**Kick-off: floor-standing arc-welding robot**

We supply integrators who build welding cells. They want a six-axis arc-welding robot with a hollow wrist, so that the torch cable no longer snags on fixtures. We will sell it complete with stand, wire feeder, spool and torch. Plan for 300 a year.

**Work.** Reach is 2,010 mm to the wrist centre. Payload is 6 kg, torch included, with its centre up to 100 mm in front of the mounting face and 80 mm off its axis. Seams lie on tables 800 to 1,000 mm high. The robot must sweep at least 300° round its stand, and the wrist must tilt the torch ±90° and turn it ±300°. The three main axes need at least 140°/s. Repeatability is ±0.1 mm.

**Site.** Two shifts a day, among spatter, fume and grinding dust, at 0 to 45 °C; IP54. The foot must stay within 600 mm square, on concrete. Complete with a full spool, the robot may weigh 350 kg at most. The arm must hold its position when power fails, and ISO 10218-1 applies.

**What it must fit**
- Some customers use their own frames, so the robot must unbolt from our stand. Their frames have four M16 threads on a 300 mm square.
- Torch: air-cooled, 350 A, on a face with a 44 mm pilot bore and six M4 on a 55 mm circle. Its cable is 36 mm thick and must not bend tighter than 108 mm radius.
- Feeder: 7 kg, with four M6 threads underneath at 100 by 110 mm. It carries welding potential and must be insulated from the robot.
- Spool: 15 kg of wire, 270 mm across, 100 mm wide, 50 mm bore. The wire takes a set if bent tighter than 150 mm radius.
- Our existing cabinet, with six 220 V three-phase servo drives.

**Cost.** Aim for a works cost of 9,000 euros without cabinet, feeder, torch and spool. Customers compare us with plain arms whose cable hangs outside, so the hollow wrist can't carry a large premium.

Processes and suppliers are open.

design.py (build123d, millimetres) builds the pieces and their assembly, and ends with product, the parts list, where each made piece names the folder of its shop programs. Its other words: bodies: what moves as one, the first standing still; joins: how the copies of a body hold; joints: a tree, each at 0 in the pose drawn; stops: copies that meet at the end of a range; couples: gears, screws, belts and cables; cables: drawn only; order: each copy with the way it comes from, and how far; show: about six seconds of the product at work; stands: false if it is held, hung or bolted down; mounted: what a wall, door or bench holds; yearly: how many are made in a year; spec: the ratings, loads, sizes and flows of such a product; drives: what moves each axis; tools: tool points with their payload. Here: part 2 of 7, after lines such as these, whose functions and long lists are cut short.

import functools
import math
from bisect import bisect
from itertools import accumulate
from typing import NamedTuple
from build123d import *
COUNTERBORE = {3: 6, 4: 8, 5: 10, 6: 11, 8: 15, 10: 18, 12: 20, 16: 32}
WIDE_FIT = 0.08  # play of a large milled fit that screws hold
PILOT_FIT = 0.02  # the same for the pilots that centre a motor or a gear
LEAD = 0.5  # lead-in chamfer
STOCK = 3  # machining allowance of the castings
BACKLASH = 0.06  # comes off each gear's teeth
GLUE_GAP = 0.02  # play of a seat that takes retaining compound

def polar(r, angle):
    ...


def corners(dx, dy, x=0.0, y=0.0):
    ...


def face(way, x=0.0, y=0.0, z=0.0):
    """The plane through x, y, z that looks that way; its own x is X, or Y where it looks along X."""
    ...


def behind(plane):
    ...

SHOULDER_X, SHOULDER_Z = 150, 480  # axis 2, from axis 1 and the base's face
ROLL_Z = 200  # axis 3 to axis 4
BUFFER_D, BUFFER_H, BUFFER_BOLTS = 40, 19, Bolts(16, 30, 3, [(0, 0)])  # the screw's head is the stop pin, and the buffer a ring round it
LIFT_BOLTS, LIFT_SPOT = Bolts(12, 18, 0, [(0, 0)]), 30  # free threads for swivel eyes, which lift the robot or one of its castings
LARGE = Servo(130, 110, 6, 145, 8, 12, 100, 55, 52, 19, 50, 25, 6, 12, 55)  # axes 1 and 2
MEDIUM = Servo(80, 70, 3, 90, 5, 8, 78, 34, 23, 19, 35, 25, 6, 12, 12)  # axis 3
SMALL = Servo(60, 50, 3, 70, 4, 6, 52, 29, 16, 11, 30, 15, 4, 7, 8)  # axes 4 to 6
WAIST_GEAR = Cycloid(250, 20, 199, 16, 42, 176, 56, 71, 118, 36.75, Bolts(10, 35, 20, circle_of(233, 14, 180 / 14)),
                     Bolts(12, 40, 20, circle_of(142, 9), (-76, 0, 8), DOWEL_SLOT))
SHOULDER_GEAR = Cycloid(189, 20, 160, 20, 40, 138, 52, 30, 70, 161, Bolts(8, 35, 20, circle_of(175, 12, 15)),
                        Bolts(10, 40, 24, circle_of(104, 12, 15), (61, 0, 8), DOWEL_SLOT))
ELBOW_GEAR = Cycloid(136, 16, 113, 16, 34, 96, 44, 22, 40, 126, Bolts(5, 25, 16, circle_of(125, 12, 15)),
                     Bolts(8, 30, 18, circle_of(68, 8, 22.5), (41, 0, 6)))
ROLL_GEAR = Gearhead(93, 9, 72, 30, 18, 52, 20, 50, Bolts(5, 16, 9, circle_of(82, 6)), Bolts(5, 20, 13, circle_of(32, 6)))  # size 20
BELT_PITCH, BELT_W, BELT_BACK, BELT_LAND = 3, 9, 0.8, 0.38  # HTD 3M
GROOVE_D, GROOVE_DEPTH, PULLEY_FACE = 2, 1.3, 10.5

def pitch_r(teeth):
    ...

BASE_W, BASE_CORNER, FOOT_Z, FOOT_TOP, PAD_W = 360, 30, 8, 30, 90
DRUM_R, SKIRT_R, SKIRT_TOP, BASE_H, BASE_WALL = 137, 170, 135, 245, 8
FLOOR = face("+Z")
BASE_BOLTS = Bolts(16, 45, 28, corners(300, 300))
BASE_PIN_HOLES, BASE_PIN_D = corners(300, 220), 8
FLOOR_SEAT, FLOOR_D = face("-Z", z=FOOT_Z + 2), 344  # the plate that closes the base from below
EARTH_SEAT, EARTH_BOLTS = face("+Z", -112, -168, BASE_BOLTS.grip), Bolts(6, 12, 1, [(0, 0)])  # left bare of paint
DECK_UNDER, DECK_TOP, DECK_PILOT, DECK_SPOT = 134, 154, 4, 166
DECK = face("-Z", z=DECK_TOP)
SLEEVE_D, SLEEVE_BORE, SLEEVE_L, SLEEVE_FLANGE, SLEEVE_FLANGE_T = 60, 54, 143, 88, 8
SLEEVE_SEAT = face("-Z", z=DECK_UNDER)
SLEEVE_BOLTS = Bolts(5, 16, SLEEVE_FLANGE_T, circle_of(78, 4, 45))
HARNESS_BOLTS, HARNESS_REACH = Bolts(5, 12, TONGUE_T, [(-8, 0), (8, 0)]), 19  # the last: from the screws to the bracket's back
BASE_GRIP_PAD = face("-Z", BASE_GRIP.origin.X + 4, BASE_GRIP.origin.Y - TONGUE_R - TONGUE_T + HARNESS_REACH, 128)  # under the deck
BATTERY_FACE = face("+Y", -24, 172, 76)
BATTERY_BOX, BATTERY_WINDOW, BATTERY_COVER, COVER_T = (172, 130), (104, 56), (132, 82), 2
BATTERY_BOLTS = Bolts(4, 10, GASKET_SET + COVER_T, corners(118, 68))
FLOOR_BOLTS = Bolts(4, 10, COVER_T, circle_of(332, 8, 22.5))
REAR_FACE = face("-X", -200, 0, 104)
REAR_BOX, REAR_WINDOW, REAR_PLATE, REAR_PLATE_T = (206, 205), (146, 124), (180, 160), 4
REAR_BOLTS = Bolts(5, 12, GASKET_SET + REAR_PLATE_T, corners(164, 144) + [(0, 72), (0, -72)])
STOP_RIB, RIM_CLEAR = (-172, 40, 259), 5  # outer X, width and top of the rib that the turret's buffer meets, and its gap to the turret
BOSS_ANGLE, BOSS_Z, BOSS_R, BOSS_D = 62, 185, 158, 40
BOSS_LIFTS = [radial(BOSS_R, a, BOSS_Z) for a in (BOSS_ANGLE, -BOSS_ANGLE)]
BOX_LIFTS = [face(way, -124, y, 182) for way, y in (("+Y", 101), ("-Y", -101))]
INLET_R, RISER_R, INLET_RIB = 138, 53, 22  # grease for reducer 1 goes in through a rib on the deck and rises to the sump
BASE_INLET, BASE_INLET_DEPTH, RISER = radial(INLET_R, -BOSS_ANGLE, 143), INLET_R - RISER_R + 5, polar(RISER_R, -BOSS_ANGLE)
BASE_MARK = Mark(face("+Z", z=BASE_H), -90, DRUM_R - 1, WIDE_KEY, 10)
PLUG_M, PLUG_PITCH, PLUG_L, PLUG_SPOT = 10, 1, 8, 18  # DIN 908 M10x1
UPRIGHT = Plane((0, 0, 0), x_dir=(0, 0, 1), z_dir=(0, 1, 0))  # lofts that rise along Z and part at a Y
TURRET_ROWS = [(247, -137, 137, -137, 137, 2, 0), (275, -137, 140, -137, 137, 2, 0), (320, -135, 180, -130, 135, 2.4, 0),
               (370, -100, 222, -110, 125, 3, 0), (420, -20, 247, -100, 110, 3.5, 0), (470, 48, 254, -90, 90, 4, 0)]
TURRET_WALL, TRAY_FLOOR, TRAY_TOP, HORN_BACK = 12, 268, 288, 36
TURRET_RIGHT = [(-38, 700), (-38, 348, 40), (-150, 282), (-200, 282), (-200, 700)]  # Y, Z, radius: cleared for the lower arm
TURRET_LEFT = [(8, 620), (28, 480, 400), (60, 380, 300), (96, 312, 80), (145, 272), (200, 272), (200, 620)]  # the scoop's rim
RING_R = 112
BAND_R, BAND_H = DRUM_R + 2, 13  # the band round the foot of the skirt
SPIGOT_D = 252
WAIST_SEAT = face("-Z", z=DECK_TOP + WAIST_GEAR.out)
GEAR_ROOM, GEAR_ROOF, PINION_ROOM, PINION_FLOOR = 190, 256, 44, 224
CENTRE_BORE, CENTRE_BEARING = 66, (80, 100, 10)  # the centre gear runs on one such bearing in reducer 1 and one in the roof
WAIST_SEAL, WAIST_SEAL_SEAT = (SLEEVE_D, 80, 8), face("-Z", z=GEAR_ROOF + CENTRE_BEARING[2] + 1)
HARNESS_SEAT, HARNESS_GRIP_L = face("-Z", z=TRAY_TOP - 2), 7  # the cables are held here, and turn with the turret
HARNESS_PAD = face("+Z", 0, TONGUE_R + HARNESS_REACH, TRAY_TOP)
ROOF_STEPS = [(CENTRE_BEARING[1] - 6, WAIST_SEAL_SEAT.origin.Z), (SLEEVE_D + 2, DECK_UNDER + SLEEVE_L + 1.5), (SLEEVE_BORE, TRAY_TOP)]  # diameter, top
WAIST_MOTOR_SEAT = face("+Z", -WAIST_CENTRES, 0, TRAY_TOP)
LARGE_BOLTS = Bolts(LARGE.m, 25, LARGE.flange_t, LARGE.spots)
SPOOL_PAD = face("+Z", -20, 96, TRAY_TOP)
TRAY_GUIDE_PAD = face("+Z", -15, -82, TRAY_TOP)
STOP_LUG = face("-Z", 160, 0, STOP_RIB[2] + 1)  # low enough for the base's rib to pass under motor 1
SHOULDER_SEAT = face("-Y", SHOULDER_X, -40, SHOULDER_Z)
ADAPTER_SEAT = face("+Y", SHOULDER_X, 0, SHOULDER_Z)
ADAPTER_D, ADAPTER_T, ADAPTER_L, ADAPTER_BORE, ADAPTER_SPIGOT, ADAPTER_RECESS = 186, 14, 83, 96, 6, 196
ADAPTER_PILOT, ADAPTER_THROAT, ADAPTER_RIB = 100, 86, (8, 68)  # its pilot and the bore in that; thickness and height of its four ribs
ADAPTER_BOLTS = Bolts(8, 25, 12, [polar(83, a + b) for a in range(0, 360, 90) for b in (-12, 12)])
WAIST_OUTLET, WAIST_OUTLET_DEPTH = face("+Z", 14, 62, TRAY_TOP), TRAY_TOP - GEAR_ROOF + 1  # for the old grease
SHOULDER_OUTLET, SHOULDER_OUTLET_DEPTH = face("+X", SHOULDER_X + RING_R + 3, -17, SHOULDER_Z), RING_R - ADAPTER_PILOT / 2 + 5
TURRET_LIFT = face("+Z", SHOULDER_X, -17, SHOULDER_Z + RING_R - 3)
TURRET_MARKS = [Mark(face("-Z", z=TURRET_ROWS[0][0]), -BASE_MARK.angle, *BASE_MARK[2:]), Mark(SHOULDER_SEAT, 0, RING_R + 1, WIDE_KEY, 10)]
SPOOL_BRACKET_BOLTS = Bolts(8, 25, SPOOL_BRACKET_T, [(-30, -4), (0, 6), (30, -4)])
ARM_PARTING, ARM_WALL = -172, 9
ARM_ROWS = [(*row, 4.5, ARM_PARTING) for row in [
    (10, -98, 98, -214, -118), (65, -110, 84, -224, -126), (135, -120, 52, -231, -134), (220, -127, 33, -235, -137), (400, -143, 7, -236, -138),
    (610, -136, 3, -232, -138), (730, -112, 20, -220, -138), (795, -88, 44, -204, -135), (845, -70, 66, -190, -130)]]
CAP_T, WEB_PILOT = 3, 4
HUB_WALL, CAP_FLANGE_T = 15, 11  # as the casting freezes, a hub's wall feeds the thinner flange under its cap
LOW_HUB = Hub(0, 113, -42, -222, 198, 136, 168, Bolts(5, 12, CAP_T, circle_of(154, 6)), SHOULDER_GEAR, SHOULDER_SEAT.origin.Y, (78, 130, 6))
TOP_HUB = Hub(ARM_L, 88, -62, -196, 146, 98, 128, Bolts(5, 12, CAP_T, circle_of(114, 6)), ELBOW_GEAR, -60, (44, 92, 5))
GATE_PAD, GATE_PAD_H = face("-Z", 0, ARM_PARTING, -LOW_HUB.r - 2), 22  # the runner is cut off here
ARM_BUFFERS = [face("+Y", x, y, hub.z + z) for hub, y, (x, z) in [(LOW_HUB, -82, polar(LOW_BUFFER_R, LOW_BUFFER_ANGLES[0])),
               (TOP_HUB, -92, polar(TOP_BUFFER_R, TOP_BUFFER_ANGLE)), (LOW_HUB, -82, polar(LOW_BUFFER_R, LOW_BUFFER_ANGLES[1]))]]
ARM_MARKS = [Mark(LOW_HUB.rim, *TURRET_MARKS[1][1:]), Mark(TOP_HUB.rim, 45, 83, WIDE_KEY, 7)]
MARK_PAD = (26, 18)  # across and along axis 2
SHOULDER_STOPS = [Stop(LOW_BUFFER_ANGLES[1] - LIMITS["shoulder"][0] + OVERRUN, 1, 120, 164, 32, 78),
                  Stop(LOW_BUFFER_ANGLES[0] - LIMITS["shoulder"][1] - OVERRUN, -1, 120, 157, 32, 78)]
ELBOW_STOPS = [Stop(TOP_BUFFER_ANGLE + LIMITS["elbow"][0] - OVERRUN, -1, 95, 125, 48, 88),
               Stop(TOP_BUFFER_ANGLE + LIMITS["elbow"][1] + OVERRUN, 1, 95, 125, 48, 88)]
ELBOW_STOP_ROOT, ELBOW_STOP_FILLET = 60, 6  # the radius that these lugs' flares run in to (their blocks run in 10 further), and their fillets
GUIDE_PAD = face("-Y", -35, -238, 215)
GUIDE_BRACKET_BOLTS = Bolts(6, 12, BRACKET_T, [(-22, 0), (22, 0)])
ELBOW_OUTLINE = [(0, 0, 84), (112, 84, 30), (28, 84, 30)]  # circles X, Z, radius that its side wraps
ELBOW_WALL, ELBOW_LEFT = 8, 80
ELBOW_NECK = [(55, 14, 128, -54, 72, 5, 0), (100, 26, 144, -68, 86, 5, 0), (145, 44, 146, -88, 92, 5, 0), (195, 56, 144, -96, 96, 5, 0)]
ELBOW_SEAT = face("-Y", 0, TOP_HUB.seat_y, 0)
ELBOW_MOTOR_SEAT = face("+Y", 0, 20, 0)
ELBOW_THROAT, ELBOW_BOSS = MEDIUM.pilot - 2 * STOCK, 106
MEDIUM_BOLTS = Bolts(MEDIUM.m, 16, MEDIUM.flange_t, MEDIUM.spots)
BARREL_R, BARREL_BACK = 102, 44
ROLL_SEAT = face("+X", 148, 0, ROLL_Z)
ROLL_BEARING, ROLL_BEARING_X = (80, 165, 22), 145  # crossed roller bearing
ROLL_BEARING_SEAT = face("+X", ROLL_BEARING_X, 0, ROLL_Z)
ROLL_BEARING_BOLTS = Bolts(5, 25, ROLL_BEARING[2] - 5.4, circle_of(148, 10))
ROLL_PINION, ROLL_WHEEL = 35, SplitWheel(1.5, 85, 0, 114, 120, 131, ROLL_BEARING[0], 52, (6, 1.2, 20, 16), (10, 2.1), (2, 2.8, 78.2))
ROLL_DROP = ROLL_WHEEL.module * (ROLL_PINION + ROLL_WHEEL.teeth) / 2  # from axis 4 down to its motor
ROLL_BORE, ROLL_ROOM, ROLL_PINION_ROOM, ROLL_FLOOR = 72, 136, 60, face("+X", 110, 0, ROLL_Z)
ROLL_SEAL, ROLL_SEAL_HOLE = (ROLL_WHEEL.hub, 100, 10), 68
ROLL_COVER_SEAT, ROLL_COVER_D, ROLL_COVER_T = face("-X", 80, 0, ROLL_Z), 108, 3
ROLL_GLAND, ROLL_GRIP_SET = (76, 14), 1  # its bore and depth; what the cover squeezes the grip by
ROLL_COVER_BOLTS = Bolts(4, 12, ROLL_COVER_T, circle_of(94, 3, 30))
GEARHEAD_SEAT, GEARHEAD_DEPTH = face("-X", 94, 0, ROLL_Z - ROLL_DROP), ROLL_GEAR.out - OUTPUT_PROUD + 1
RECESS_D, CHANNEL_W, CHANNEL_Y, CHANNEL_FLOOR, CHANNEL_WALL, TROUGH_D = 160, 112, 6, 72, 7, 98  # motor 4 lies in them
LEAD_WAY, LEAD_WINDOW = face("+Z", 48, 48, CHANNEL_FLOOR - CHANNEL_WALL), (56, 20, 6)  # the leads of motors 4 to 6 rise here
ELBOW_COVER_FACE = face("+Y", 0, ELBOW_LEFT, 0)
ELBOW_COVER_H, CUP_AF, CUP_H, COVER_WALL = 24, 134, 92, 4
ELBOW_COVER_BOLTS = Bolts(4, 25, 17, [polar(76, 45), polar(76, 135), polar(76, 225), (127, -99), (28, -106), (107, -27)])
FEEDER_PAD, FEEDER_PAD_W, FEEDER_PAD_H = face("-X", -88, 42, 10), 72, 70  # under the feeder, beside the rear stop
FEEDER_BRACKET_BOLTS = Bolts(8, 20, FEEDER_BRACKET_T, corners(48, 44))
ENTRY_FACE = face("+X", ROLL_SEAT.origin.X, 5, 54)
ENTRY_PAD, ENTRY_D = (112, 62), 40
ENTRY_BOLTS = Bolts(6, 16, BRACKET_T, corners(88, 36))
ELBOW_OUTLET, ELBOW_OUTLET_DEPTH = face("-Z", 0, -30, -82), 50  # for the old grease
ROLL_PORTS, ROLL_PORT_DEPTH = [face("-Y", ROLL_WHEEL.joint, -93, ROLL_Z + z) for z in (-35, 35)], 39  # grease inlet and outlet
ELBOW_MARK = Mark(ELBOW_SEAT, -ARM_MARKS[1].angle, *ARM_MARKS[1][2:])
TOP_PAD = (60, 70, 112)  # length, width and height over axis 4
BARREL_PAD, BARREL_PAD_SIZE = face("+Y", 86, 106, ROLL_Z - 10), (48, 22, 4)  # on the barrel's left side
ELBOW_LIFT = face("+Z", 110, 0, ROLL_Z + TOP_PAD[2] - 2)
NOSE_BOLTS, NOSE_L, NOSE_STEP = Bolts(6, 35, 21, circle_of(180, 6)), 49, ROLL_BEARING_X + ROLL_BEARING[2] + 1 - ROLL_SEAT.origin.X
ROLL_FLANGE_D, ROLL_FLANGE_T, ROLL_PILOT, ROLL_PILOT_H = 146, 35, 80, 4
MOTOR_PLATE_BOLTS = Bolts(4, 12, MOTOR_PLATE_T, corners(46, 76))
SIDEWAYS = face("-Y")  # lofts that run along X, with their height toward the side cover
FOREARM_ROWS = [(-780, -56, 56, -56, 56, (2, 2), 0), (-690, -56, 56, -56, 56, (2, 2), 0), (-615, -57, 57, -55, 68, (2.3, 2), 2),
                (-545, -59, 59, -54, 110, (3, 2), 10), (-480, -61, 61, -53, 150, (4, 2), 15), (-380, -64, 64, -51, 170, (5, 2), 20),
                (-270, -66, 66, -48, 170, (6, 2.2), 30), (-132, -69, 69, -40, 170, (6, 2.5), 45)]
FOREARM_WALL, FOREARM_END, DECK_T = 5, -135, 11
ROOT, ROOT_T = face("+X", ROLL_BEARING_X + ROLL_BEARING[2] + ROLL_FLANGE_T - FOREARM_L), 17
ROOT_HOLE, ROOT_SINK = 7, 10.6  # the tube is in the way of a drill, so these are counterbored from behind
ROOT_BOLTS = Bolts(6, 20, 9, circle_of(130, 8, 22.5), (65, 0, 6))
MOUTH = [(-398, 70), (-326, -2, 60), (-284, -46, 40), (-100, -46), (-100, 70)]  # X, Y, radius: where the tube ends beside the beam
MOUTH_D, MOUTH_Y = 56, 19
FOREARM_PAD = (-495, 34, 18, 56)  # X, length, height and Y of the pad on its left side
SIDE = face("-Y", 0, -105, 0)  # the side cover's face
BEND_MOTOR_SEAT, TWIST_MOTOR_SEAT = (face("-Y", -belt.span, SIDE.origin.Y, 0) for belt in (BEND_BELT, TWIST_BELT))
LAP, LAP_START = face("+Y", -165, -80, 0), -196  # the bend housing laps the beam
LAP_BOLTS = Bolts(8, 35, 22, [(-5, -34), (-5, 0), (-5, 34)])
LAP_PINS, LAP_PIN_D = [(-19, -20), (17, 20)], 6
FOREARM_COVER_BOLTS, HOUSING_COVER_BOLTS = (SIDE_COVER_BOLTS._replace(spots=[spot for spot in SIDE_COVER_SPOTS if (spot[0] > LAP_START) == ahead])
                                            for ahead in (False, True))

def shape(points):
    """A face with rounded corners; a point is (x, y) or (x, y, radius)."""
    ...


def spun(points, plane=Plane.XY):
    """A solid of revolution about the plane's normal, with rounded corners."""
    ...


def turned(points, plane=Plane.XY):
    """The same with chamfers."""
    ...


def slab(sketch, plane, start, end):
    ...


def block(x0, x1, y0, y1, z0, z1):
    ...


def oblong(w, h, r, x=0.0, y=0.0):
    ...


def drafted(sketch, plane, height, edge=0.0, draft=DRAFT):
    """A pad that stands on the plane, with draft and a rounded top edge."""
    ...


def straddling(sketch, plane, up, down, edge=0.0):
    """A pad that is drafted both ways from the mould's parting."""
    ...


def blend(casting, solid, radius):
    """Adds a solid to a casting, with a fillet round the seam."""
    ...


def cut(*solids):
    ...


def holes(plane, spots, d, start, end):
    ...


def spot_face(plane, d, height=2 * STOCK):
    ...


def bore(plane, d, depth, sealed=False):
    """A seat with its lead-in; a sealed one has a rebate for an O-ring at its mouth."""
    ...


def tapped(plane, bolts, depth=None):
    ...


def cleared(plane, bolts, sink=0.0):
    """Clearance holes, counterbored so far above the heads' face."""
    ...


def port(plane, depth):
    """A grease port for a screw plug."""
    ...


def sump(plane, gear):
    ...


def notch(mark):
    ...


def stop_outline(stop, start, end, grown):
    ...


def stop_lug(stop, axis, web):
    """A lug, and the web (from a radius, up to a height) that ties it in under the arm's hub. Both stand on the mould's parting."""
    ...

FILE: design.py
def teeth_outline(module, count, shift=0.0, over=0.0):
    """An involute gear with a tooth on +x; its flanks run on by over, where a turned blank gives the tips."""
    r = module * count / 2
    base, root, tip = r * math.cos(math.radians(20)), r - (1.25 - shift) * module, r + (1 + shift) * module + over
    involute = lambda radius: (lambda a: math.tan(a) - a)(math.acos(min(base / radius, 1)))
    thick = module * (math.pi / 2 + 2 * shift * math.tan(math.radians(20))) - BACKLASH
    half = lambda radius: math.degrees(thick / (2 * r) + involute(r) - involute(radius))
    start = max(base, root)
    flank = (start, (start + tip) / 2, tip)
    edges = []
    for middle in (360 * k / count for k in range(count)):
        rise, fall = ([polar(radius, middle + way * half(radius)) for radius in flank] for way in (-1, 1))
        foot, heel, step = (polar(root, middle + a) for a in (-half(start), half(start), 360 / count - half(start)))
        edges += [Edge.make_three_point_arc(*rise), Edge.make_line(rise[2], fall[2]), Edge.make_three_point_arc(*fall[::-1]), Edge.make_line(heel, step)]
        if start > root:
            edges += [Edge.make_line(foot, rise[0]), Edge.make_line(fall[0], heel)]
    return Face(Wire(edges))


def pulley_r(teeth):
    return pitch_r(teeth) - BELT_LAND


def grooves(teeth, start, end, turn=0.0):
    r = pulley_r(teeth)
    with BuildSketch() as gap:
        with Locations((r - GROOVE_DEPTH + GROOVE_D, 0)):
            SlotOverall(2 * GROOVE_D, GROOVE_D)
    one = slab(gap.sketch, Plane.XY, start, end)
    cut(*(Rot(0, 0, turn + 360 * k / teeth) * one for k in range(teeth)))


def keyway(width, top, start, end):
    cut(block(0, top, -width / 2, width / 2, start, end))


def key_shape(width, length, x0, x1, z):
    """A round-ended key that stands on +x of a shaft along z."""
    with BuildSketch() as outline:
        SlotOverall(length, width, rotation=90)
    return slab(outline.sketch, face("+X", z=z), x0, x1)


def folded(t, radius, foot, leg):
    """A bracket with one square bend. The foot lies on z = 0 at y < 0, the leg's outside on y = 0; both outlines end where the bend begins."""
    edge = [p[0] for p in leg if p[1] == radius + t]
    with BuildPart() as bracket:
        extrude(shape(foot), t, dir=(0, 0, 1))
        extrude(face("-Y") * shape(leg), t, dir=(0, -1, 0))
        with BuildSketch(face("+X", min(edge), -radius - t, radius + t)):
            Circle(radius + t)
            Circle(radius, mode=Mode.SUBTRACT)
            Rectangle(radius + t, radius + t, align=(Align.MIN, Align.MAX), mode=Mode.INTERSECT)
        extrude(amount=max(edge) - min(edge))
    return bracket.part


# ================================================================ lofted bodies
def section(x, y0, y1, z0, z1, n, mid, slope, side):
    """The outline across X at x: y0 to y1 wide at height mid, z0 to z1 high. n: 2 an ellipse, 3 full, 6 nearly square; (above, below) if they differ.
    Both halves lean in from mid by slope, the draft."""
    y, half, edges = (y0 + y1) / 2, (y1 - y0) / 2, []
    for high, power in zip((z1 - mid, z0 - mid), n if isinstance(n, tuple) else (n, n)):
        if abs(high) < 1e-6:
            edges.append(Edge.make_line((x, y1, mid), (x, y0, mid)))
            continue
        lean = min(slope * abs(high), 0.6 * half)
        turns = [k * math.pi / 400 for k in range(401)]
        rise = [abs(math.sin(t)) ** (2 / power) if 0 < k < 400 else 0 for k, t in enumerate(turns)]
        fine = [Vector(x, y + (half - lean * r) * math.copysign(abs(math.cos(t)) ** (2 / power), math.cos(t)), mid + high * r) for t, r in zip(turns, rise)]
        run = [0, *accumulate((b - a).length for a, b in zip(fine, fine[1:]))]
        spots = [(bisect(run, s := run[-1] * k / 12) - 1, s) for k in range(1, 12)]
        points = [fine[0], *(fine[i] + (fine[i + 1] - fine[i]) * ((s - run[i]) / (run[i + 1] - run[i])) for i, s in spots), fine[-1]]
        ways = [Vector(0, -lean, way * high).normalized() * (run[-1] / 12) for way in (1, -1)]
        edges.append(Edge.make_spline(points, ways, parameters=list(range(13)), scale=False))
    return Wire([edges[side < 0], Edge.make_line((x, y0, mid), (x, y1, mid))] if side else edges)


def rounded(s, depth, how):
    """Rows that close the end s over depth: a "dome", a barrel about "y" or "z" (which narrows at its tip, for draft), or "flat" with an edge of that
    radius."""
    x, y0, y1, z0, z1, n, mid = s
    y, out = (y0 + y1) / 2, []
    for f in (0.12, 0.2, 0.3, 0.4, 0.5, 0.6, 0.7, 0.8, 0.87, 0.93, 0.97, 0.99, 1):
        fy, fz = {"dome": (f, f), "y": (1, f), "z": (f, 1 - (1 - f) ** 4 * 1.3), "flat": (1, 1)}[how]
        edge = abs(depth) * (1 - f) * (how == "flat")
        out.append((x + depth * (1 - math.sqrt(1 - f * f)), y + (y0 - y) * fy + edge, y + (y1 - y) * fy - edge, mid + (z0 - mid) * fz + edge,
                    mid + (z1 - mid) * fz - edge, n, mid))
    return out


def even(rows):
    """Rows at even steps, on curves that pass through the given ones and never overshoot them: a loft through uneven sections bulges."""
    flat = [(*r[:5], *(r[5] if isinstance(r[5], tuple) else (r[5], r[5])), r[6]) for r in rows]
    steps = [math.hypot(b[0] - a[0], max(abs(v - u) for u, v in zip(a[1:5], b[1:5]))) for a, b in zip(flat, flat[1:])]
    rates = [[(v - u) / h for u, v in zip(a, b)] for a, b, h in zip(flat, flat[1:], steps)]
    slopes = [rates[0], *([2 * p * q / (p + q) if p * q > 0 else 0 for p, q in zip(a, b)] for a, b in zip(rates, rates[1:])), rates[-1]]
    out, count = [], min(max(round(sum(steps) / 15), 20), 40)
    for i in range(count):
        s, k = i * sum(steps) / (count - 1), 0
        while k < len(steps) - 1 and s > steps[k]:
            s, k = s - steps[k], k + 1
        t, h = s / steps[k], steps[k]
        r = [(1 + 2 * t) * (1 - t) ** 2 * a + t * (1 - t) ** 2 * h * p + t * t * (3 - 2 * t) * b + t * t * (t - 1) * h * q
             for a, b, p, q in zip(flat[k], flat[k + 1], slopes[k], slopes[k + 1])]
        out.append((*r[:5], (r[5], r[6]), r[7]))
    return out


def laid(rows, wall, start, end, past):
    rows = [(*r[:5], r[5] if len(r) > 5 else 2.5, r[6] if len(r) > 6 else (r[3] + r[4]) / 2) for r in rows]
    if wall:
        slope = lambda k, i: (rows[min(k + 1, len(rows) - 1)][i] - rows[max(k - 1, 0)][i]) / (rows[min(k + 1, len(rows) - 1)][0] - rows[max(k - 1, 0)][0])
        rows = [(r[0], *(r[i] + wall * math.hypot(1, slope(k, i)) * (1 if i % 2 else -1) for i in range(1, 5)), *r[5:]) for k, r in enumerate(rows)]
    for way, how in ((1, start), (-1, end)):
        first, rest = (rows[0], rows[1:]) if way > 0 else (rows[-1], rows[-2::-1])
        first = (first[0] + way * (wall if how else -past * bool(wall)), *first[1:])
        rows = ((rounded(first, way * max(how[0] - wall, 1), how[1]) if how else [first]) + rest)[::way]
    return even(rows)


def body(rows, wall=0.0, start=None, end=None, side=0, past=1.0, draft=1.5, at=Plane.XY):
    """A smooth solid along X through rows (x, y0, y1, z0, z1, n, mid); n and mid may be left off; mid = z0 (a flat bottom) is for solid bodies with
    square or dome ends only.
    start, end: (depth, "dome", "y", "z" or "flat") closes that end inside the first or last x, round or with an edge radius, and the next row lies
    further in than depth; None cuts it square and leaves it open.
    With wall: the room inside, which runs past an open end. side: 1 or -1 gives only what lies above or below mid; a room then reaches 1 past it, so
    that a half shell is the one less the other. at: where X, Y and Z lie."""
    rows = [(*r[:6], r[6] - side * bool(wall)) for r in laid(rows, wall, start, end, past)]
    near = [(rows[max(k - 1, 0)], rows[min(k + 1, len(rows) - 1)]) for k in range(len(rows))]
    steep = [min(math.hypot(1, max(abs(b[1] - a[1]), abs(b[2] - a[2])) / (b[0] - a[0])), 4) for a, b in near]
    return Solid.make_loft([at * section(*r, math.tan(math.radians(draft)) * s, side) for r, s in zip(rows, steep)])


# ================================================================ castings: the outside as moulded, the rooms that cores keep free, then the machining
@functools.cache
def base_skin():
    parting = Plane.XY.offset(FOOT_Z)
    with BuildPart() as skin:
        add(drafted(oblong(BASE_W, BASE_W, BASE_CORNER), parting, FOOT_TOP - FOOT_Z, 4))
        add([drafted(oblong(PAD_W, PAD_W, BASE_CORNER, x, y), behind(parting), FOOT_Z + STOCK) for x, y in corners(BASE_W - PAD_W, BASE_W - PAD_W)])
        blend(skin, spun([(0, FOOT_TOP - 5), (SKIRT_R, FOOT_TOP - 5), (DRUM_R + 2, SKIRT_TOP, 200), (DRUM_R, BASE_H + STOCK), (0, BASE_H + STOCK)]), 8)
        side = BATTERY_FACE.origin
        blend(skin, drafted(oblong(BATTERY_BOX[0], 120, 12, side.X, side.Y + 6 - 60), parting, BATTERY_BOX[1] - FOOT_Z, 8), 4)
        add(drafted(oblong(130, REAR_BOX[0], 12, REAR_FACE.origin.X - 5.5 + 65), parting, REAR_BOX[1] - FOOT_Z, 11, draft=1))
        blend(skin, drafted(oblong(60, STOP_RIB[1], 8, STOP_RIB[0] + 30), Plane.XY.offset(REAR_BOX[1] - 5), STOP_RIB[2] - REAR_BOX[1] + 5, 2), 4)
        blend(skin, [spun([(0, -28), (BOSS_D / 2 + 3, -28), (BOSS_D / 2 - 3, 2, 4), (0, 2)], plane) for plane in BOSS_LIFTS], 4)
    return skin.part


@functools.cache
def base_rooms():
    inside, under, top = DRUM_R - BASE_WALL, DECK_UNDER - STOCK, DECK_TOP + DECK_PILOT
    pilot = WAIST_GEAR.carrier / 2
    with BuildPart() as room:
        add(spun([(0, -25), (SKIRT_R - 14, -25), (SKIRT_R - 12, FOOT_Z), (SKIRT_R - 12, FOOT_TOP), (inside + 1, under, 10), (SLEEVE_D / 2 - STOCK, under),
                  (SLEEVE_D / 2 - STOCK, DECK_TOP + STOCK), (pilot - STOCK, DECK_TOP + STOCK), (pilot - STOCK, top + STOCK), (pilot + 8, top + STOCK),
                  (pilot + 16, under + 14, 5),
                  (inside, under + 14, 8), (inside, BASE_H + STOCK), (inside - 1, BASE_H + 28), (0, BASE_H + 28)]))
        cut(Rot(0, 0, -BOSS_ANGLE) * block(pilot, DRUM_R, -INLET_RIB / 2, INLET_RIB / 2, under + 5, DECK_TOP))
        add(slab(oblong(*BATTERY_WINDOW, 8), BATTERY_FACE, -20, 12))
        add(slab(oblong(BATTERY_BOX[0] - 28, BATTERY_BOX[1] - 42, 8), BATTERY_FACE, -90, -11))
        add(slab(oblong(*REAR_WINDOW, 10), REAR_FACE, -20, 14))
        add(slab(oblong(REAR_BOX[0] - 30, REAR_BOX[1] - 35, 10, 0, -4), REAR_FACE, -62, -13))
        add(slab(oblong(REAR_BOX[0] - 30, 104, 10, 0, 27), REAR_FACE, -130, -50))
        cut(drafted(oblong(46, 28, 5), BASE_GRIP_PAD.offset(-2 * STOCK), 3 * STOCK))  # pad of the harness's hanger
    return [room.part]


def make_base():
    with BuildPart() as base:
        add(base_skin())
        cut(*base_rooms())
        cut(block(-250, 250, -250, 250, -10, 0))
        spot_face(BASE_MARK.plane, 2 * (DRUM_R + RIM_CLEAR), STOP_RIB[2] - BASE_H + 1)
        notch(BASE_MARK)
        cut(block(-250, REAR_FACE.origin.X, -150, 150, 0, 250), block(-150, 150, BATTERY_FACE.origin.Y, 200, FOOT_TOP, 200))
        cleared(FLOOR, BASE_BOLTS, 10)
        holes(FLOOR, BASE_PIN_HOLES, BASE_PIN_D + 0.02, 0, FOOT_TOP)
        spot_face(FLOOR_SEAT, FLOOR_D + 2, FLOOR_SEAT.origin.Z)
        tapped(FLOOR_SEAT, FLOOR_BOLTS)
        spot_face(EARTH_SEAT, COUNTERBORE[BASE_BOLTS.m])
        tapped(EARTH_SEAT, EARTH_BOLTS)
        deck = Plane.XY.offset(DECK_TOP + DECK_PILOT)
        spot_face(deck, WAIST_GEAR.carrier + 30)
        bore(deck, WAIST_GEAR.carrier, DECK_PILOT)
        sump(behind(DECK), WAIST_GEAR)
        holes(Plane.XY, [RISER], PLUG_M - PLUG_PITCH, BASE_INLET.origin.Z + 1, DECK_TOP)
        port(BASE_INLET, BASE_INLET_DEPTH)
        spot_face(SLEEVE_SEAT, DECK_SPOT)
        bore(SLEEVE_SEAT, SLEEVE_D, DECK_TOP - DECK_UNDER, sealed=True)
        cleared(DECK, WAIST_GEAR.output)
        tapped(SLEEVE_SEAT, SLEEVE_BOLTS)
        cut(slab(oblong(56, 30, 10), BASE_GRIP_PAD, 0, STOCK))
        tapped(BASE_GRIP_PAD, HARNESS_BOLTS)
        tapped(BATTERY_FACE, BATTERY_BOLTS, 13)
        tapped(REAR_FACE, REAR_BOLTS, 15)
        for plane in BOSS_LIFTS:
            spot_face(plane, BOSS_D)
        for plane in BOSS_LIFTS + BOX_LIFTS:
            tapped(plane, LIFT_BOLTS)
    return base.part


def shoulder_lug(k):
    return stop_lug(SHOULDER_STOPS[k], face("-Y", SHOULDER_X, 0, SHOULDER_Z), (RING_R - 12, -SHOULDER_SEAT.origin.Y - STOCK))


@functools.cache
def turret_skin():
    ring, low, motor = face("+Y", SHOULDER_X, 0, SHOULDER_Z), WAIST_SEAT.origin.Z - STOCK, WAIST_MOTOR_SEAT.origin
    with BuildPart() as skin:
        add(body(TURRET_ROWS, at=UPRIGHT, draft=1))
        cut(slab(shape(TURRET_RIGHT), face("+X"), -300, 400))
        blend(skin, spun([(0, SHOULDER_SEAT.origin.Y - STOCK), (RING_R - 1, SHOULDER_SEAT.origin.Y - STOCK), (RING_R, 0),
                          (RING_R - 2, 104), (0, 104)], ring), 5)
        add(spun([(0, low), (SPIGOT_D / 2, low), (SPIGOT_D / 2, GEAR_ROOF), (0, GEAR_ROOF)]))
        add(straddling(oblong(LARGE.square + 6, 28, 5, motor.X, TRAY_TOP + STOCK - 14), SIDEWAYS, LARGE.square / 2 + 3, LARGE.square / 2 + 3, 3))
        blend(skin, straddling(oblong(60, 42, 6, STOP_LUG.origin.X - 10, STOP_LUG.origin.Z + 18), SIDEWAYS, 20, 20, 4), 3)
        add(straddling(oblong(20, 30, 4, SHOULDER_OUTLET.origin.X - 7.5, SHOULDER_Z), SIDEWAYS, STOCK + 1 - SHOULDER_SEAT.origin.Y, 5, 2))
        add(spun([(0, 0), (BAND_R, 0), (BAND_R, BAND_H, 1), (BAND_R - 6, BAND_H + 4), (0, BAND_H + 4)], Plane.XY.offset(TURRET_ROWS[0][0])))
        add(shoulder_lug(1))
    return skin.part


@functools.cache
def turret_rooms():
    ring, low, motor = face("+Y", SHOULDER_X, 0, SHOULDER_Z), WAIST_SEAT.origin.Z, WAIST_MOTOR_SEAT.origin
    top, pilot, seat = TRAY_TOP + STOCK, SHOULDER_GEAR.body / 2 - STOCK, SHOULDER_SEAT.origin.Y
    with BuildPart() as room:
        add(body(TURRET_ROWS, TURRET_WALL, at=UPRIGHT, draft=1, past=-10))
        cut(slab(shape([(-26, 700), (-26, 341, 50), (-150, 268), (-200, 268), (-200, 700)]), face("+X"), HORN_BACK, 400))  # right wall
        cut(block(-200, 300, -200, 200, 200, TRAY_FLOOR), block(HORN_BACK, HORN_BACK + TURRET_WALL, -200, 200, 200, 700))  # floor, rear wall
        cut(spun([(0, -60), (RING_R - 8, -60), (RING_R - 10, STOCK, 4), (0, STOCK)], ring))  # the ring round reducer 2
        cut(slab(oblong(LARGE.square + 28, LARGE.square + 2, 10, motor.X - 15), Plane.XY, 200, top),  # seats of motor, brackets, grease outlet and grip
            slab(oblong(88, 70, 12, SPOOL_PAD.origin.X, SPOOL_PAD.origin.Y + 15), Plane.XY, 200, top),
            slab(oblong(66, 22, 10, TRAY_GUIDE_PAD.origin.X, TRAY_GUIDE_PAD.origin.Y), Plane.XY, 200, top),
            slab(oblong(36, 26, 4, 0, HARNESS_PAD.origin.Y), Plane.XY, 200, top),
            Solid.make_cylinder(13, top - 200, WAIST_OUTLET.offset(200 - TRAY_TOP)),
            Solid.make_cylinder(CENTRE_BEARING[1] / 2 + 8, HARNESS_SEAT.origin.Z - 200, Plane((0, 0, 200))))
        add(block(-200, HORN_BACK, -200, 200, top, 700))  # open behind the horn
        add(slab(shape(TURRET_LEFT), face("+X"), HORN_BACK - 1, 400))
        add(spun([(0, seat - 20), (pilot - 1, seat - 20), (pilot, seat + SHOULDER_GEAR.below), (ADAPTER_PILOT / 2 - STOCK, seat + SHOULDER_GEAR.below + 1),
                  (ADAPTER_PILOT / 2 - STOCK, STOCK), (ADAPTER_RECESS / 2 - 1, STOCK), (ADAPTER_RECESS / 2, 120), (0, 120)], ring))
        add(spun([(0, low - 25), (WAIST_GEAR.body / 2 - STOCK, low - 25), (WAIST_GEAR.body / 2 - STOCK, low + WAIST_GEAR.below - 1),
                  (GEAR_ROOM / 2, low + WAIST_GEAR.below - 1),
                  (GEAR_ROOM / 2, GEAR_ROOF - 2, 2), (SLEEVE_BORE / 2 - STOCK, GEAR_ROOF - 2), (SLEEVE_BORE / 2 - STOCK, top + 5), (0, top + 5)]))
    return [room.part]


def make_turret():
    with BuildPart() as turret:
        add(turret_skin())
        cut(*turret_rooms())
        add(shoulder_lug(0))  # it stands partly in the core
        spot_face(WAIST_SEAT, SPIGOT_D + 20)
        bore(WAIST_SEAT, WAIST_GEAR.body, WAIST_GEAR.below + 2, sealed=True)
        roof = face("-Z", z=GEAR_ROOF)
        spot_face(roof, GEAR_ROOM - 6)
        bore(roof, CENTRE_BEARING[1] + GLUE_GAP, CENTRE_BEARING[2])
        for d, top in ROOF_STEPS:
            holes(Plane.XY, [(0, 0)], d, GEAR_ROOF, top)
        bore(WAIST_SEAL_SEAT, WAIST_SEAL[1], WAIST_SEAL[2] + LEAD)
        tapped(WAIST_SEAT, WAIST_GEAR.case)
        cut(slab(oblong(HORN_BACK + 200 - 2, 400, 1, (HORN_BACK - 200) / 2 - 1), Plane.XY, TRAY_TOP, TRAY_TOP + 10))
        bore(WAIST_MOTOR_SEAT, LARGE.pilot, LARGE.pilot_h + 1, sealed=True)
        holes(WAIST_MOTOR_SEAT, [(0, 0)], PINION_ROOM, PINION_FLOOR - TRAY_TOP, 0)
        tapped(WAIST_MOTOR_SEAT, LARGE_BOLTS)
        tapped(SPOOL_PAD, SPOOL_BRACKET_BOLTS)
        tapped(TRAY_GUIDE_PAD, GUIDE_BRACKET_BOLTS)
        tapped(HARNESS_PAD, HARNESS_BOLTS)
        spot_face(SHOULDER_OUTLET, 70)
        port(WAIST_OUTLET, WAIST_OUTLET_DEPTH)
        port(SHOULDER_OUTLET, SHOULDER_OUTLET_DEPTH)
        spot_face(TURRET_LIFT, LIFT_SPOT)
        tapped(TURRET_LIFT, LIFT_BOLTS)
        cut(slab(oblong(BUFFER_D + 4, 2 * BUFFER_D, 1, 1), STOP_LUG, 0, 3 * STOCK))
        tapped(STOP_LUG, BUFFER_BOLTS)
        spot_face(SHOULDER_SEAT, 2 * RING_R + 12)
        bore(SHOULDER_SEAT, SHOULDER_GEAR.body, SHOULDER_GEAR.below + 3, sealed=True)
        tapped(SHOULDER_SEAT, SHOULDER_GEAR.case)
        spot_face(ADAPTER_SEAT, ADAPTER_D + 6)
        bore(ADAPTER_SEAT, ADAPTER_PILOT, 20, sealed=True)
        tapped(ADAPTER_SEAT, ADAPTER_BOLTS)
        for mark in TURRET_MARKS:
            notch(mark)
    return turret.part


def motor_section(square, notch):
    with BuildSketch() as section_:
        RectangleRounded(square, square, 6)
        with Locations(*corners(square, square)):
            Rectangle(notch, notch, rotation=45, mode=Mode.SUBTRACT)
    return section_.sketch


@functools.cache
def motor_adapter_skin():
    with BuildPart() as skin:
        add(spun([(0, -ADAPTER_SPIGOT - 2), (ADAPTER_PILOT / 2 + 2, -ADAPTER_SPIGOT - 2), (ADAPTER_PILOT / 2 + STOCK, -STOCK), (ADAPTER_D / 2 + 2, -STOCK),
                  (ADAPTER_D / 2 + 1.5, ADAPTER_T, 5), (0, ADAPTER_T)]))
        blend(skin, drafted(shape([(x, y, 17) for x, y in corners(LARGE.square + 3, LARGE.square + 3)]), Plane.XY.offset(ADAPTER_T - 1),
                            ADAPTER_L + STOCK - ADAPTER_T + 1), 3)
        (t, top), inside = ADAPTER_RIB, LARGE.square / 2 - 6
        rib = Solid.make_loft([Wire.make_polygon([(inside, -w, z), (r, -w, z), (r, w, z), (inside, w, z)])
                               for r, w, z in ((ADAPTER_D / 2 - 4, t / 2 + 1, ADAPTER_T - 1), (inside + 5, t / 2 - 1, top))], ruled=True)
        add([Rot(0, 0, 90 * k) * rib for k in range(4)])
    return skin.part


@functools.cache
def motor_adapter_rooms():
    r, throat = ADAPTER_BORE / 2, ADAPTER_THROAT / 2
    return [spun([(0, -25), (throat - 1, -25), (throat, -STOCK), (throat, ADAPTER_T - 8), (r + 7, ADAPTER_T + 10, 10), (r + 7, ADAPTER_L - 22, 10),
                  (r, ADAPTER_L - 12), (r, ADAPTER_L + STOCK), (r - 1, ADAPTER_L + 25), (0, ADAPTER_L + 25)])]


ADAPTER_FOOT = [((ADAPTER_PILOT - PILOT_FIT) / 2, -ADAPTER_SPIGOT, LEAD), ((ADAPTER_PILOT - PILOT_FIT) / 2, 0), (ADAPTER_D / 2, 0, LEAD), (ADAPTER_D / 2, ADAPTER_T)]


def make_motor_adapter():
    with BuildPart() as adapter:
        add(motor_adapter_skin())
        cut(*motor_adapter_rooms())
        top = Plane.XY.offset(ADAPTER_L)
        cut(turned([(0, -ADAPTER_SPIGOT), *ADAPTER_FOOT, (110, ADAPTER_T), (110, -20), (0, -20)]))
        spot_face(top, 200)
        bore(top, LARGE.pilot, LARGE.pilot_h + 1, sealed=True)
        tapped(top, LARGE_BOLTS)
        cleared(Plane.XY, ADAPTER_BOLTS, 6)
    return adapter.part


@functools.cache
def lower_arm_skin():
    with BuildPart() as skin:
        add(body(ARM_ROWS, at=UPRIGHT))
        for hub in (LOW_HUB, TOP_HUB):
            blend(skin, spun([(0, hub.outer - STOCK), (hub.r - 1.5, hub.outer - STOCK, hub.r / 5), (hub.r + 1, ARM_PARTING), (hub.r - 1.5, hub.inner + STOCK),
                              (0, hub.inner + STOCK)], face("+Y", z=hub.z)), 8)
        blend(skin, [spun([(0, -70), (BUFFER_D / 2 + 4, -70), (BUFFER_D / 2 + 1, STOCK, 2), (0, STOCK)], plane) for plane in ARM_BUFFERS], 4)
        add(drafted(oblong(30, 24, 4, 0, -BUFFER_D / 2 - 4), ARM_BUFFERS[1].offset(-50), 44, 2))  # fills the gap between boss and hub
        add(drafted(oblong(12, MARK_PAD[0], 3, ARM_MARKS[0].r - 3), LOW_HUB.rim.offset(-MARK_PAD[1]), MARK_PAD[1] + STOCK - 1))
        blend(skin, drafted(oblong(72, 32, 10), GUIDE_PAD.offset(-14), 14 + STOCK), 2)
        add(straddling(oblong(40, 12, 1.5, 0, GATE_PAD.origin.Z + 3.5), SIDEWAYS.offset(-ARM_PARTING), 4, GATE_PAD_H))
    return skin.part


@functools.cache
def lower_arm_rooms():
    with BuildPart() as room:
        add(body(ARM_ROWS, ARM_WALL, at=UPRIGHT, past=-12))
        cut(slab(oblong(64, 26, 8), GUIDE_PAD, -17, 0))
        for hub in (LOW_HUB, TOP_HUB):
            floor, r = hub.ring_seat.origin.Y - STOCK, hub.opening / 2
            add(spun([(0, hub.outer - 30), (r - 1, hub.outer - 30), (r, hub.outer - STOCK), (r, hub.outer + CAP_FLANGE_T),
                      (hub.r - HUB_WALL, hub.outer + CAP_FLANGE_T, 6), (hub.r - HUB_WALL, floor, 10), (0, floor)], face("+Y", z=hub.z)))
    shrouds = []
    for hub in (LOW_HUB, TOP_HUB):
        web, pilot = hub.web.origin.Y, hub.gear.carrier / 2
        shrouds.append(spun([(0, web + STOCK), (pilot - STOCK, web + STOCK), (pilot - STOCK, web + WEB_PILOT + STOCK),
                             (pilot + 8, web + WEB_PILOT + STOCK), (pilot + 12, web - 2, 3),
                             (hub.shroud / 2, web - 2, 6), (hub.shroud / 2, hub.inner + STOCK), (hub.shroud / 2 - 1, hub.inner + 25),
                             (0, hub.inner + 25)], face("+Y", z=hub.z)))
    return [room.part, *shrouds]


def make_lower_arm():
    with BuildPart() as arm:
        add(lower_arm_skin())
        cut(*lower_arm_rooms())
        for hub in (LOW_HUB, TOP_HUB):
            spot_face(hub.rim, 2 * hub.r + 10)
            seat = behind(hub.web).offset(WEB_PILOT)
            spot_face(seat, hub.gear.carrier + 24)
            bore(seat, hub.gear.carrier, WEB_PILOT)
            sump(behind(hub.web), hub.gear)
            spot_face(hub.ring_seat, hub.ring[1] + 2)
            cleared(hub.web, hub.gear.output)
            port(hub.ring_seat, hub.web_t)
            spot_face(hub.cap_face, hub.cap + 4, 20)
            tapped(hub.cap_face, hub.cap_bolts, 16)
        for plane in ARM_BUFFERS:
            spot_face(plane, BUFFER_D + 10)
            tapped(plane, BUFFER_BOLTS)
        for mark in ARM_MARKS:
            notch(mark)
        spot_face(GUIDE_PAD, 90)
        spot_face(GATE_PAD, 60)
        tapped(GUIDE_PAD, GUIDE_BRACKET_BOLTS)
    return arm.part


def elbow_outline(inset=0.0, flipped=False):
    """The side of the elbow: the shortest line round three circles."""
    rounds = [(Vector(x, -z if flipped else z), r - inset) for x, z, r in ELBOW_OUTLINE][::-1 if flipped else 1]
    pairs = list(zip(rounds, rounds[1:] + rounds[:1]))
    ways = [math.degrees(math.atan2((b - a).Y, (b - a).X) - math.acos((ra - rb) / (b - a).length)) for (a, ra), (b, rb) in pairs]
    edges = []
    for ((a, ra), (b, rb)), way, after in zip(pairs, ways, ways[1:] + ways[:1]):
        sweep = (after - way) % 360
        edges += [Edge.make_line(a + polar(ra, way), b + polar(rb, way)), Edge.make_three_point_arc(*(b + polar(rb, way + sweep * k / 2) for k in range(3)))]
    return Face(Wire(edges))


def channel():
    """The room of motor 4 and its leads, seen from the front: a circle round axis 4, and a channel with a trough that run down from it."""
    with BuildSketch() as outline:
        Circle(RECESS_D / 2)
        add(oblong(CHANNEL_W, ROLL_Z - CHANNEL_FLOOR, 11, CHANNEL_Y, (CHANNEL_FLOOR - ROLL_Z) / 2))
        with Locations((0, -ROLL_DROP)):
            Circle(TROUGH_D / 2)
    return outline.sketch


def gland_outline(outside, hole, bite):
    """A ring round axis 4, seen from behind, with a bite for the gearhead."""
    with BuildSketch() as outline:
        Circle(outside / 2)
        with Locations((0, ROLL_DROP)):
            Circle(bite / 2, mode=Mode.SUBTRACT)
        fillet(outline.vertices().sort_by(Axis.Y)[-2:], 5)
        Circle(hole / 2, mode=Mode.SUBTRACT)
    return outline.sketch


def elbow_lug(stop):
    """A block that runs along the housing's wall from the parting, flares into it under the buffer's path, and is stepped back under the arm's hub."""
    step, near = -ELBOW_SEAT.origin.Y - 2, BUFFER_D / 2
    flare = [(ELBOW_STOP_ROOT, near + 4), (stop.end - 8, near + 4), (ELBOW_STOP_ROOT + 20, near - 20, 40),
             (ELBOW_STOP_ROOT + 14, near - 44), (ELBOW_STOP_ROOT, near - 44)]
    with BuildPart() as lug:
        add(straddling(stop_outline(stop, ELBOW_STOP_ROOT - 10, stop.end, stop.grown), SIDEWAYS, stop.tip, STOCK, 2))  # its far corner reaches the round wall
        add(straddling(Rot(0, 0, stop.angle) * shape([(r, stop.way * t, *corner) for r, t, *corner in flare]), SIDEWAYS, step, STOCK))
        cut(spun([(0, step), (stop.start - 1, step, ELBOW_STOP_FILLET), (stop.start, stop.tip + 1), (0, stop.tip + 1)], SIDEWAYS))
    return lug.part

@functools.cache
def elbow_housing_skin():
    front, axis = ROLL_SEAT.origin.X + STOCK, face("+X", z=ROLL_Z)
    with BuildPart() as skin:
        add(straddling(elbow_outline(-2), SIDEWAYS, -ELBOW_SEAT.origin.Y + STOCK, ELBOW_LEFT + STOCK))
        add(spun([(0, BARREL_BACK - 3), (BARREL_R - 3, BARREL_BACK, 16), (BARREL_R, BARREL_BACK + 40, 100), (BARREL_R, front), (0, front + 2)], axis))
        add(body(ELBOW_NECK, at=UPRIGHT))
        blend(skin, straddling(oblong(TOP_PAD[0], 30, 5, front - 10 - TOP_PAD[0] / 2, ROLL_Z + TOP_PAD[2] - 15), SIDEWAYS,
                               TOP_PAD[1] / 2, TOP_PAD[1] / 2, 3), 3)
        add(straddling(oblong(60, ENTRY_PAD[1], 5, front + 1 - 30, ENTRY_FACE.origin.Z), SIDEWAYS, ENTRY_PAD[0] / 2 - ENTRY_FACE.origin.Y,
                       ENTRY_PAD[0] / 2 + ENTRY_FACE.origin.Y, 3))
        add(straddling(oblong(40, FEEDER_PAD_H, 5, FEEDER_PAD.origin.X - STOCK + 19, FEEDER_PAD.origin.Z), SIDEWAYS, 20, FEEDER_PAD.origin.Y + FEEDER_PAD_W / 2, 3))
        add(drafted(oblong(*BARREL_PAD_SIZE), BARREL_PAD.offset(-16), 16, 2))
        add([elbow_lug(stop) for stop in ELBOW_STOPS])
    return skin.part


@functools.cache
def elbow_housing_rooms():
    axis, front, back, seat = face("+X", z=ROLL_Z), ROLL_SEAT.origin.X, GEARHEAD_SEAT.origin.X, ELBOW_SEAT.origin.Y
    pilot, low, floor = ELBOW_GEAR.body / 2 - STOCK, face("+X", z=ROLL_Z - ROLL_DROP), ROLL_FLOOR.origin.X
    with BuildPart() as room:
        add(slab(elbow_outline(ELBOW_WALL), SIDEWAYS, -ELBOW_LEFT - 12, -seat - ELBOW_WALL))
        cut(spun([(0, seat), (pilot + 15, seat), (pilot + 15, seat + 30, 6), (ELBOW_BOSS / 2, seat + 36, 6),
                  (ELBOW_BOSS / 2, ELBOW_MOTOR_SEAT.origin.Y + STOCK), (0, ELBOW_MOTOR_SEAT.origin.Y + STOCK)], face("+Y")))
        add(Solid.make_cylinder(ENTRY_D / 2 + 2, 50, ENTRY_FACE.offset(-50)))
        cut(slab(oblong(CHANNEL_W + 2 * CHANNEL_WALL, 100, 12, CHANNEL_Y, CHANNEL_FLOOR - CHANNEL_WALL + 50), face("+X"), -100, back + 4))  # walls round drive 4
        radii = [d / 2 + CHANNEL_WALL for d in (TROUGH_D, ROLL_GEAR.body, ROLL_PINION_ROOM)]
        cut(spun([(0, -100), (radii[0], -100), (radii[0], back + 14, 6), (radii[1], back + 14), (radii[1], back + 22, 3), (radii[2], back + 22), (radii[2], front),
                  (0, front)], low))
        cut(slab(oblong(FEEDER_PAD_W, FEEDER_PAD_H - 4, 6), FEEDER_PAD, -22, 0), slab(oblong(ENTRY_PAD[0], ENTRY_PAD[1], 6), ENTRY_FACE, -18, 0))
        holes(ELBOW_COVER_FACE, ELBOW_COVER_BOLTS.spots, 17, -22, 20)
        cut(*(slab(stop_outline(stop, ELBOW_STOP_ROOT - 10, stop.end, 10), SIDEWAYS, -seat - 26, -seat) for stop in ELBOW_STOPS))  # ties the stops to the reducer's boss
        cut(slab(oblong(22, 50, 3, 0, -65), face("-Y"), -ELBOW_OUTLET.origin.Y - 12, -seat))  # rib for the grease outlet
        add(Solid.make_cylinder(ENTRY_D / 2 + 2, 48, ENTRY_FACE.offset(-28)))
        add(spun([(0, seat - 22), (pilot - 1, seat - 22), (pilot, seat - STOCK), (pilot, seat + ELBOW_GEAR.below + 2),
                  (ELBOW_THROAT / 2, seat + ELBOW_GEAR.below + 14, 8),
                  (ELBOW_THROAT / 2, ELBOW_MOTOR_SEAT.origin.Y + 10), (0, ELBOW_MOTOR_SEAT.origin.Y + 10)], face("+Y")))
        add(spun([(0, back - 10), (ROLL_SEAL_HOLE / 2 - STOCK, back - 10), (ROLL_SEAL_HOLE / 2 - STOCK, floor + STOCK), (ROLL_ROOM / 2 - STOCK, floor + STOCK, 3),
                  (ROLL_ROOM / 2 - STOCK, front + 25), (0, front + 26)], axis))
        add(spun([(0, back - 10), (ROLL_GEAR.body / 2 - STOCK, back - 10), (ROLL_GEAR.body / 2 - STOCK, back + GEARHEAD_DEPTH - STOCK),
                  (ROLL_PINION_ROOM / 2, back + GEARHEAD_DEPTH - STOCK), (ROLL_PINION_ROOM / 2, ROLL_WHEEL.end + 2.5, 2), (0, ROLL_WHEEL.end + 2.5)], low))
        add(slab(channel(), axis, -100, back - STOCK))
        cut(slab(gland_outline(ROLL_COVER_D + 4, ROLL_SEAL_HOLE - 2 * STOCK, ROLL_GEAR.flange - 4), ROLL_COVER_SEAT, ROLL_COVER_SEAT.origin.X - back + STOCK, STOCK))
        add(slab(oblong(*LEAD_WINDOW), LEAD_WAY, -5, CHANNEL_WALL + 2))
    return [room.part]


def make_elbow_housing():
    with BuildPart() as housing:
        add(elbow_housing_skin())
        cut(*elbow_housing_rooms())
        cut(block(ROLL_SEAT.origin.X, 200, -150, 150, 0, 350), block(-120, FEEDER_PAD.origin.X, FEEDER_PAD.origin.Y - FEEDER_PAD_W / 2 - 1, 100, -60, 60))
        cut(block(-120, 200, ELBOW_LEFT, 130, -120, ELBOW_OUTLINE[1][1] + ELBOW_OUTLINE[1][2] + 3))
        spot_face(ELBOW_SEAT, 2 * TOP_HUB.r + 8, 20)
        bore(ELBOW_SEAT, ELBOW_GEAR.body, ELBOW_GEAR.below + 3, sealed=True)
        tapped(ELBOW_SEAT, ELBOW_GEAR.case)
        spot_face(ELBOW_MOTOR_SEAT, ELBOW_BOSS + 6)
        bore(ELBOW_MOTOR_SEAT, MEDIUM.pilot, ELBOW_MOTOR_SEAT.origin.Y - ELBOW_SEAT.origin.Y, sealed=True)
        tapped(ELBOW_MOTOR_SEAT, MEDIUM_BOLTS)
        tapped(ELBOW_COVER_FACE, ELBOW_COVER_BOLTS)
        bore(ROLL_SEAT, ROLL_BEARING[1] + WIDE_FIT, ROLL_SEAT.origin.X - ROLL_BEARING_X)
        spot_face(ROLL_FLOOR, ROLL_ROOM, ROLL_BEARING_X - ROLL_FLOOR.origin.X)
        bore(ROLL_FLOOR, ROLL_SEAL[1], ROLL_SEAL[2] + LEAD)
        holes(ROLL_FLOOR, [(0, 0)], ROLL_SEAL_HOLE, -20, 0)
        spot_face(ROLL_COVER_SEAT, ROLL_COVER_D + 8)
        bore(ROLL_COVER_SEAT, *ROLL_GLAND)
        spot_face(GEARHEAD_SEAT, ROLL_GEAR.flange + 2, 20)
        bore(GEARHEAD_SEAT, ROLL_GEAR.body, GEARHEAD_DEPTH, sealed=True)
        spot_face(ELBOW_LIFT, LIFT_SPOT)
        for plane, bolts in ((ROLL_SEAT, NOSE_BOLTS), (ROLL_BEARING_SEAT, ROLL_BEARING_BOLTS), (GEARHEAD_SEAT, ROLL_GEAR.case), (ENTRY_FACE, ENTRY_BOLTS),
                             (FEEDER_PAD, FEEDER_BRACKET_BOLTS), (ELBOW_LIFT, LIFT_BOLTS), (ROLL_COVER_SEAT, ROLL_COVER_BOLTS)):
            tapped(plane, bolts)
        port(ELBOW_OUTLET, ELBOW_OUTLET_DEPTH)
        for plane in ROLL_PORTS:
            port(plane, ROLL_PORT_DEPTH)
        notch(ELBOW_MARK)
    return housing.part


def octagon(across_flats, radius):
    return shape([(*polar(across_flats / 2 / math.cos(math.pi / 8), 22.5 + 45 * k), radius) for k in range(8)])


@functools.cache
def elbow_cover_skin():
    rim = Plane.XY.offset(-STOCK)
    with BuildPart() as skin:
        add(drafted(elbow_outline(flipped=True), rim, ELBOW_COVER_H + STOCK, 7))
        add(drafted(octagon(CUP_AF + 3, 22), rim, CUP_H + STOCK, 12))
    return skin.part


@functools.cache
def elbow_cover_rooms():
    rim = Plane.XY.offset(-STOCK - 1)
    with BuildPart() as room:
        add(drafted(elbow_outline(COVER_WALL + 0.5, flipped=True), rim, ELBOW_COVER_H + STOCK + 1 - COVER_WALL - 0.5, 3))
        add(drafted(octagon(CUP_AF + 2 - 2 * COVER_WALL, 18), rim, CUP_H + STOCK + 1 - COVER_WALL - 0.5, 8))
        cut(*(Solid.make_cone(6.5, 7.5, ELBOW_COVER_H + 6, Plane((x, y, -6))) for x, y in ELBOW_COVER_BOLTS.spots))
    return [room.part]


def make_elbow_cover():
    with BuildPart() as cover:
        add(elbow_cover_skin())
        cut(*elbow_cover_rooms())
        cut(block(-200, 200, -200, 200, -10, 0))
        cleared(Plane.XY, ELBOW_COVER_BOLTS, 10)
    return cover.part


@functools.cache
def forearm_skin():
    r = ROLL_FLANGE_D / 2
    with BuildPart() as skin:
        add(body(FOREARM_ROWS, at=SIDEWAYS, draft=0))
        blend(skin, spun([(0, -ROLL_PILOT_H - 3), (ROLL_PILOT / 2 + 2, -ROLL_PILOT_H - 2), (ROLL_PILOT / 2 + STOCK, -STOCK - 1), (r, -STOCK),
                          (r, ROOT_T - 0.5, 3), (59, ROOT_T), (50, ROOT_T + 9), (0, ROOT_T + 9)], ROOT), 4)
        x, length, height, y = FOREARM_PAD
        add(straddling(oblong(length, 10, 2, x, y - 5), Plane.XY, height / 2, height / 2, 1.5))
    return skin.part


@functools.cache
def forearm_rooms():
    side, rear, front = SIDE.origin.Y, BEND_MOTOR_SEAT.origin.X, TWIST_MOTOR_SEAT.origin.X
    with BuildPart() as room:
        add(body(FOREARM_ROWS, FOREARM_WALL, at=SIDEWAYS, draft=0, past=-10))
        cut(block(-700, 0, -200, side + DECK_T, -100, 100), block(LAP_START - 8, 0, -200, 100, -100, 100))
        cut(slab(shape([(x - 3, y - FOREARM_WALL, *r) for x, y, *r in MOUTH]), Plane.XY, -100, 100))
        add(spun([(0, -30), (ROLL_BORE / 2, -29), (ROLL_BORE / 2, 8), (45, 26), (0, 26)], ROOT))
        add(Solid.make_cylinder(MOUTH_D / 2, 110, face("+X", MOUTH[0][0], MOUTH_Y)))
        add(slab(shape(MOUTH), Plane.XY, -100, 100))
        add(slab(oblong(front - rear + SMALL.square + 8, SMALL.square + 5, 6, (front + rear) / 2), SIDE, -20, 10))  # window for motors 5 and 6
        add([slab(oblong(30, 2 * SMALL.plug + 10, 4, x, -SMALL.square / 2 - 1), SIDE, -20, 10) for x in (front, rear)])
        add(block(-700, 0, -200, side - STOCK, -100, 100))
        add(block(LAP_START + STOCK, 0, -200, LAP.origin.Y - STOCK, -100, 100))
    return [room.part]


def make_forearm():
    with BuildPart() as forearm:
        add(forearm_skin())
        cut(*forearm_rooms())
        cut(block(-700, 0, -200, SIDE.origin.Y, -100, 100), block(LAP_START, 0, -200, LAP.origin.Y, -100, 100), block(FOREARM_END, 0, -200, 100, -100, 100))
        r = (ROLL_PILOT - WIDE_FIT) / 2
        cut(turned([(0, -ROLL_PILOT_H), (r, -ROLL_PILOT_H, LEAD), (r, 0), (90, 0), (90, -20), (0, -20)], ROOT))
        cleared(ROOT, ROOT_BOLTS)
        holes(ROOT, ROOT_BOLTS.spots, ROOT_HOLE, 0, ROOT_T)
        holes(ROOT, ROOT_BOLTS.spots, ROOT_SINK, ROOT_BOLTS.grip, ROOT_T + 1)
        cleared(LAP, LAP_BOLTS, 20)
        holes(LAP, LAP_PINS, LAP_PIN_D + 0.02, 0, LAP_PIN_D + 1)
        for plane in (BEND_MOTOR_SEAT, TWIST_MOTOR_SEAT):
            tapped(plane, MOTOR_PLATE_BOLTS, DECK_T + 2)
        tapped(SIDE, FOREARM_COVER_BOLTS)
    return forearm.part
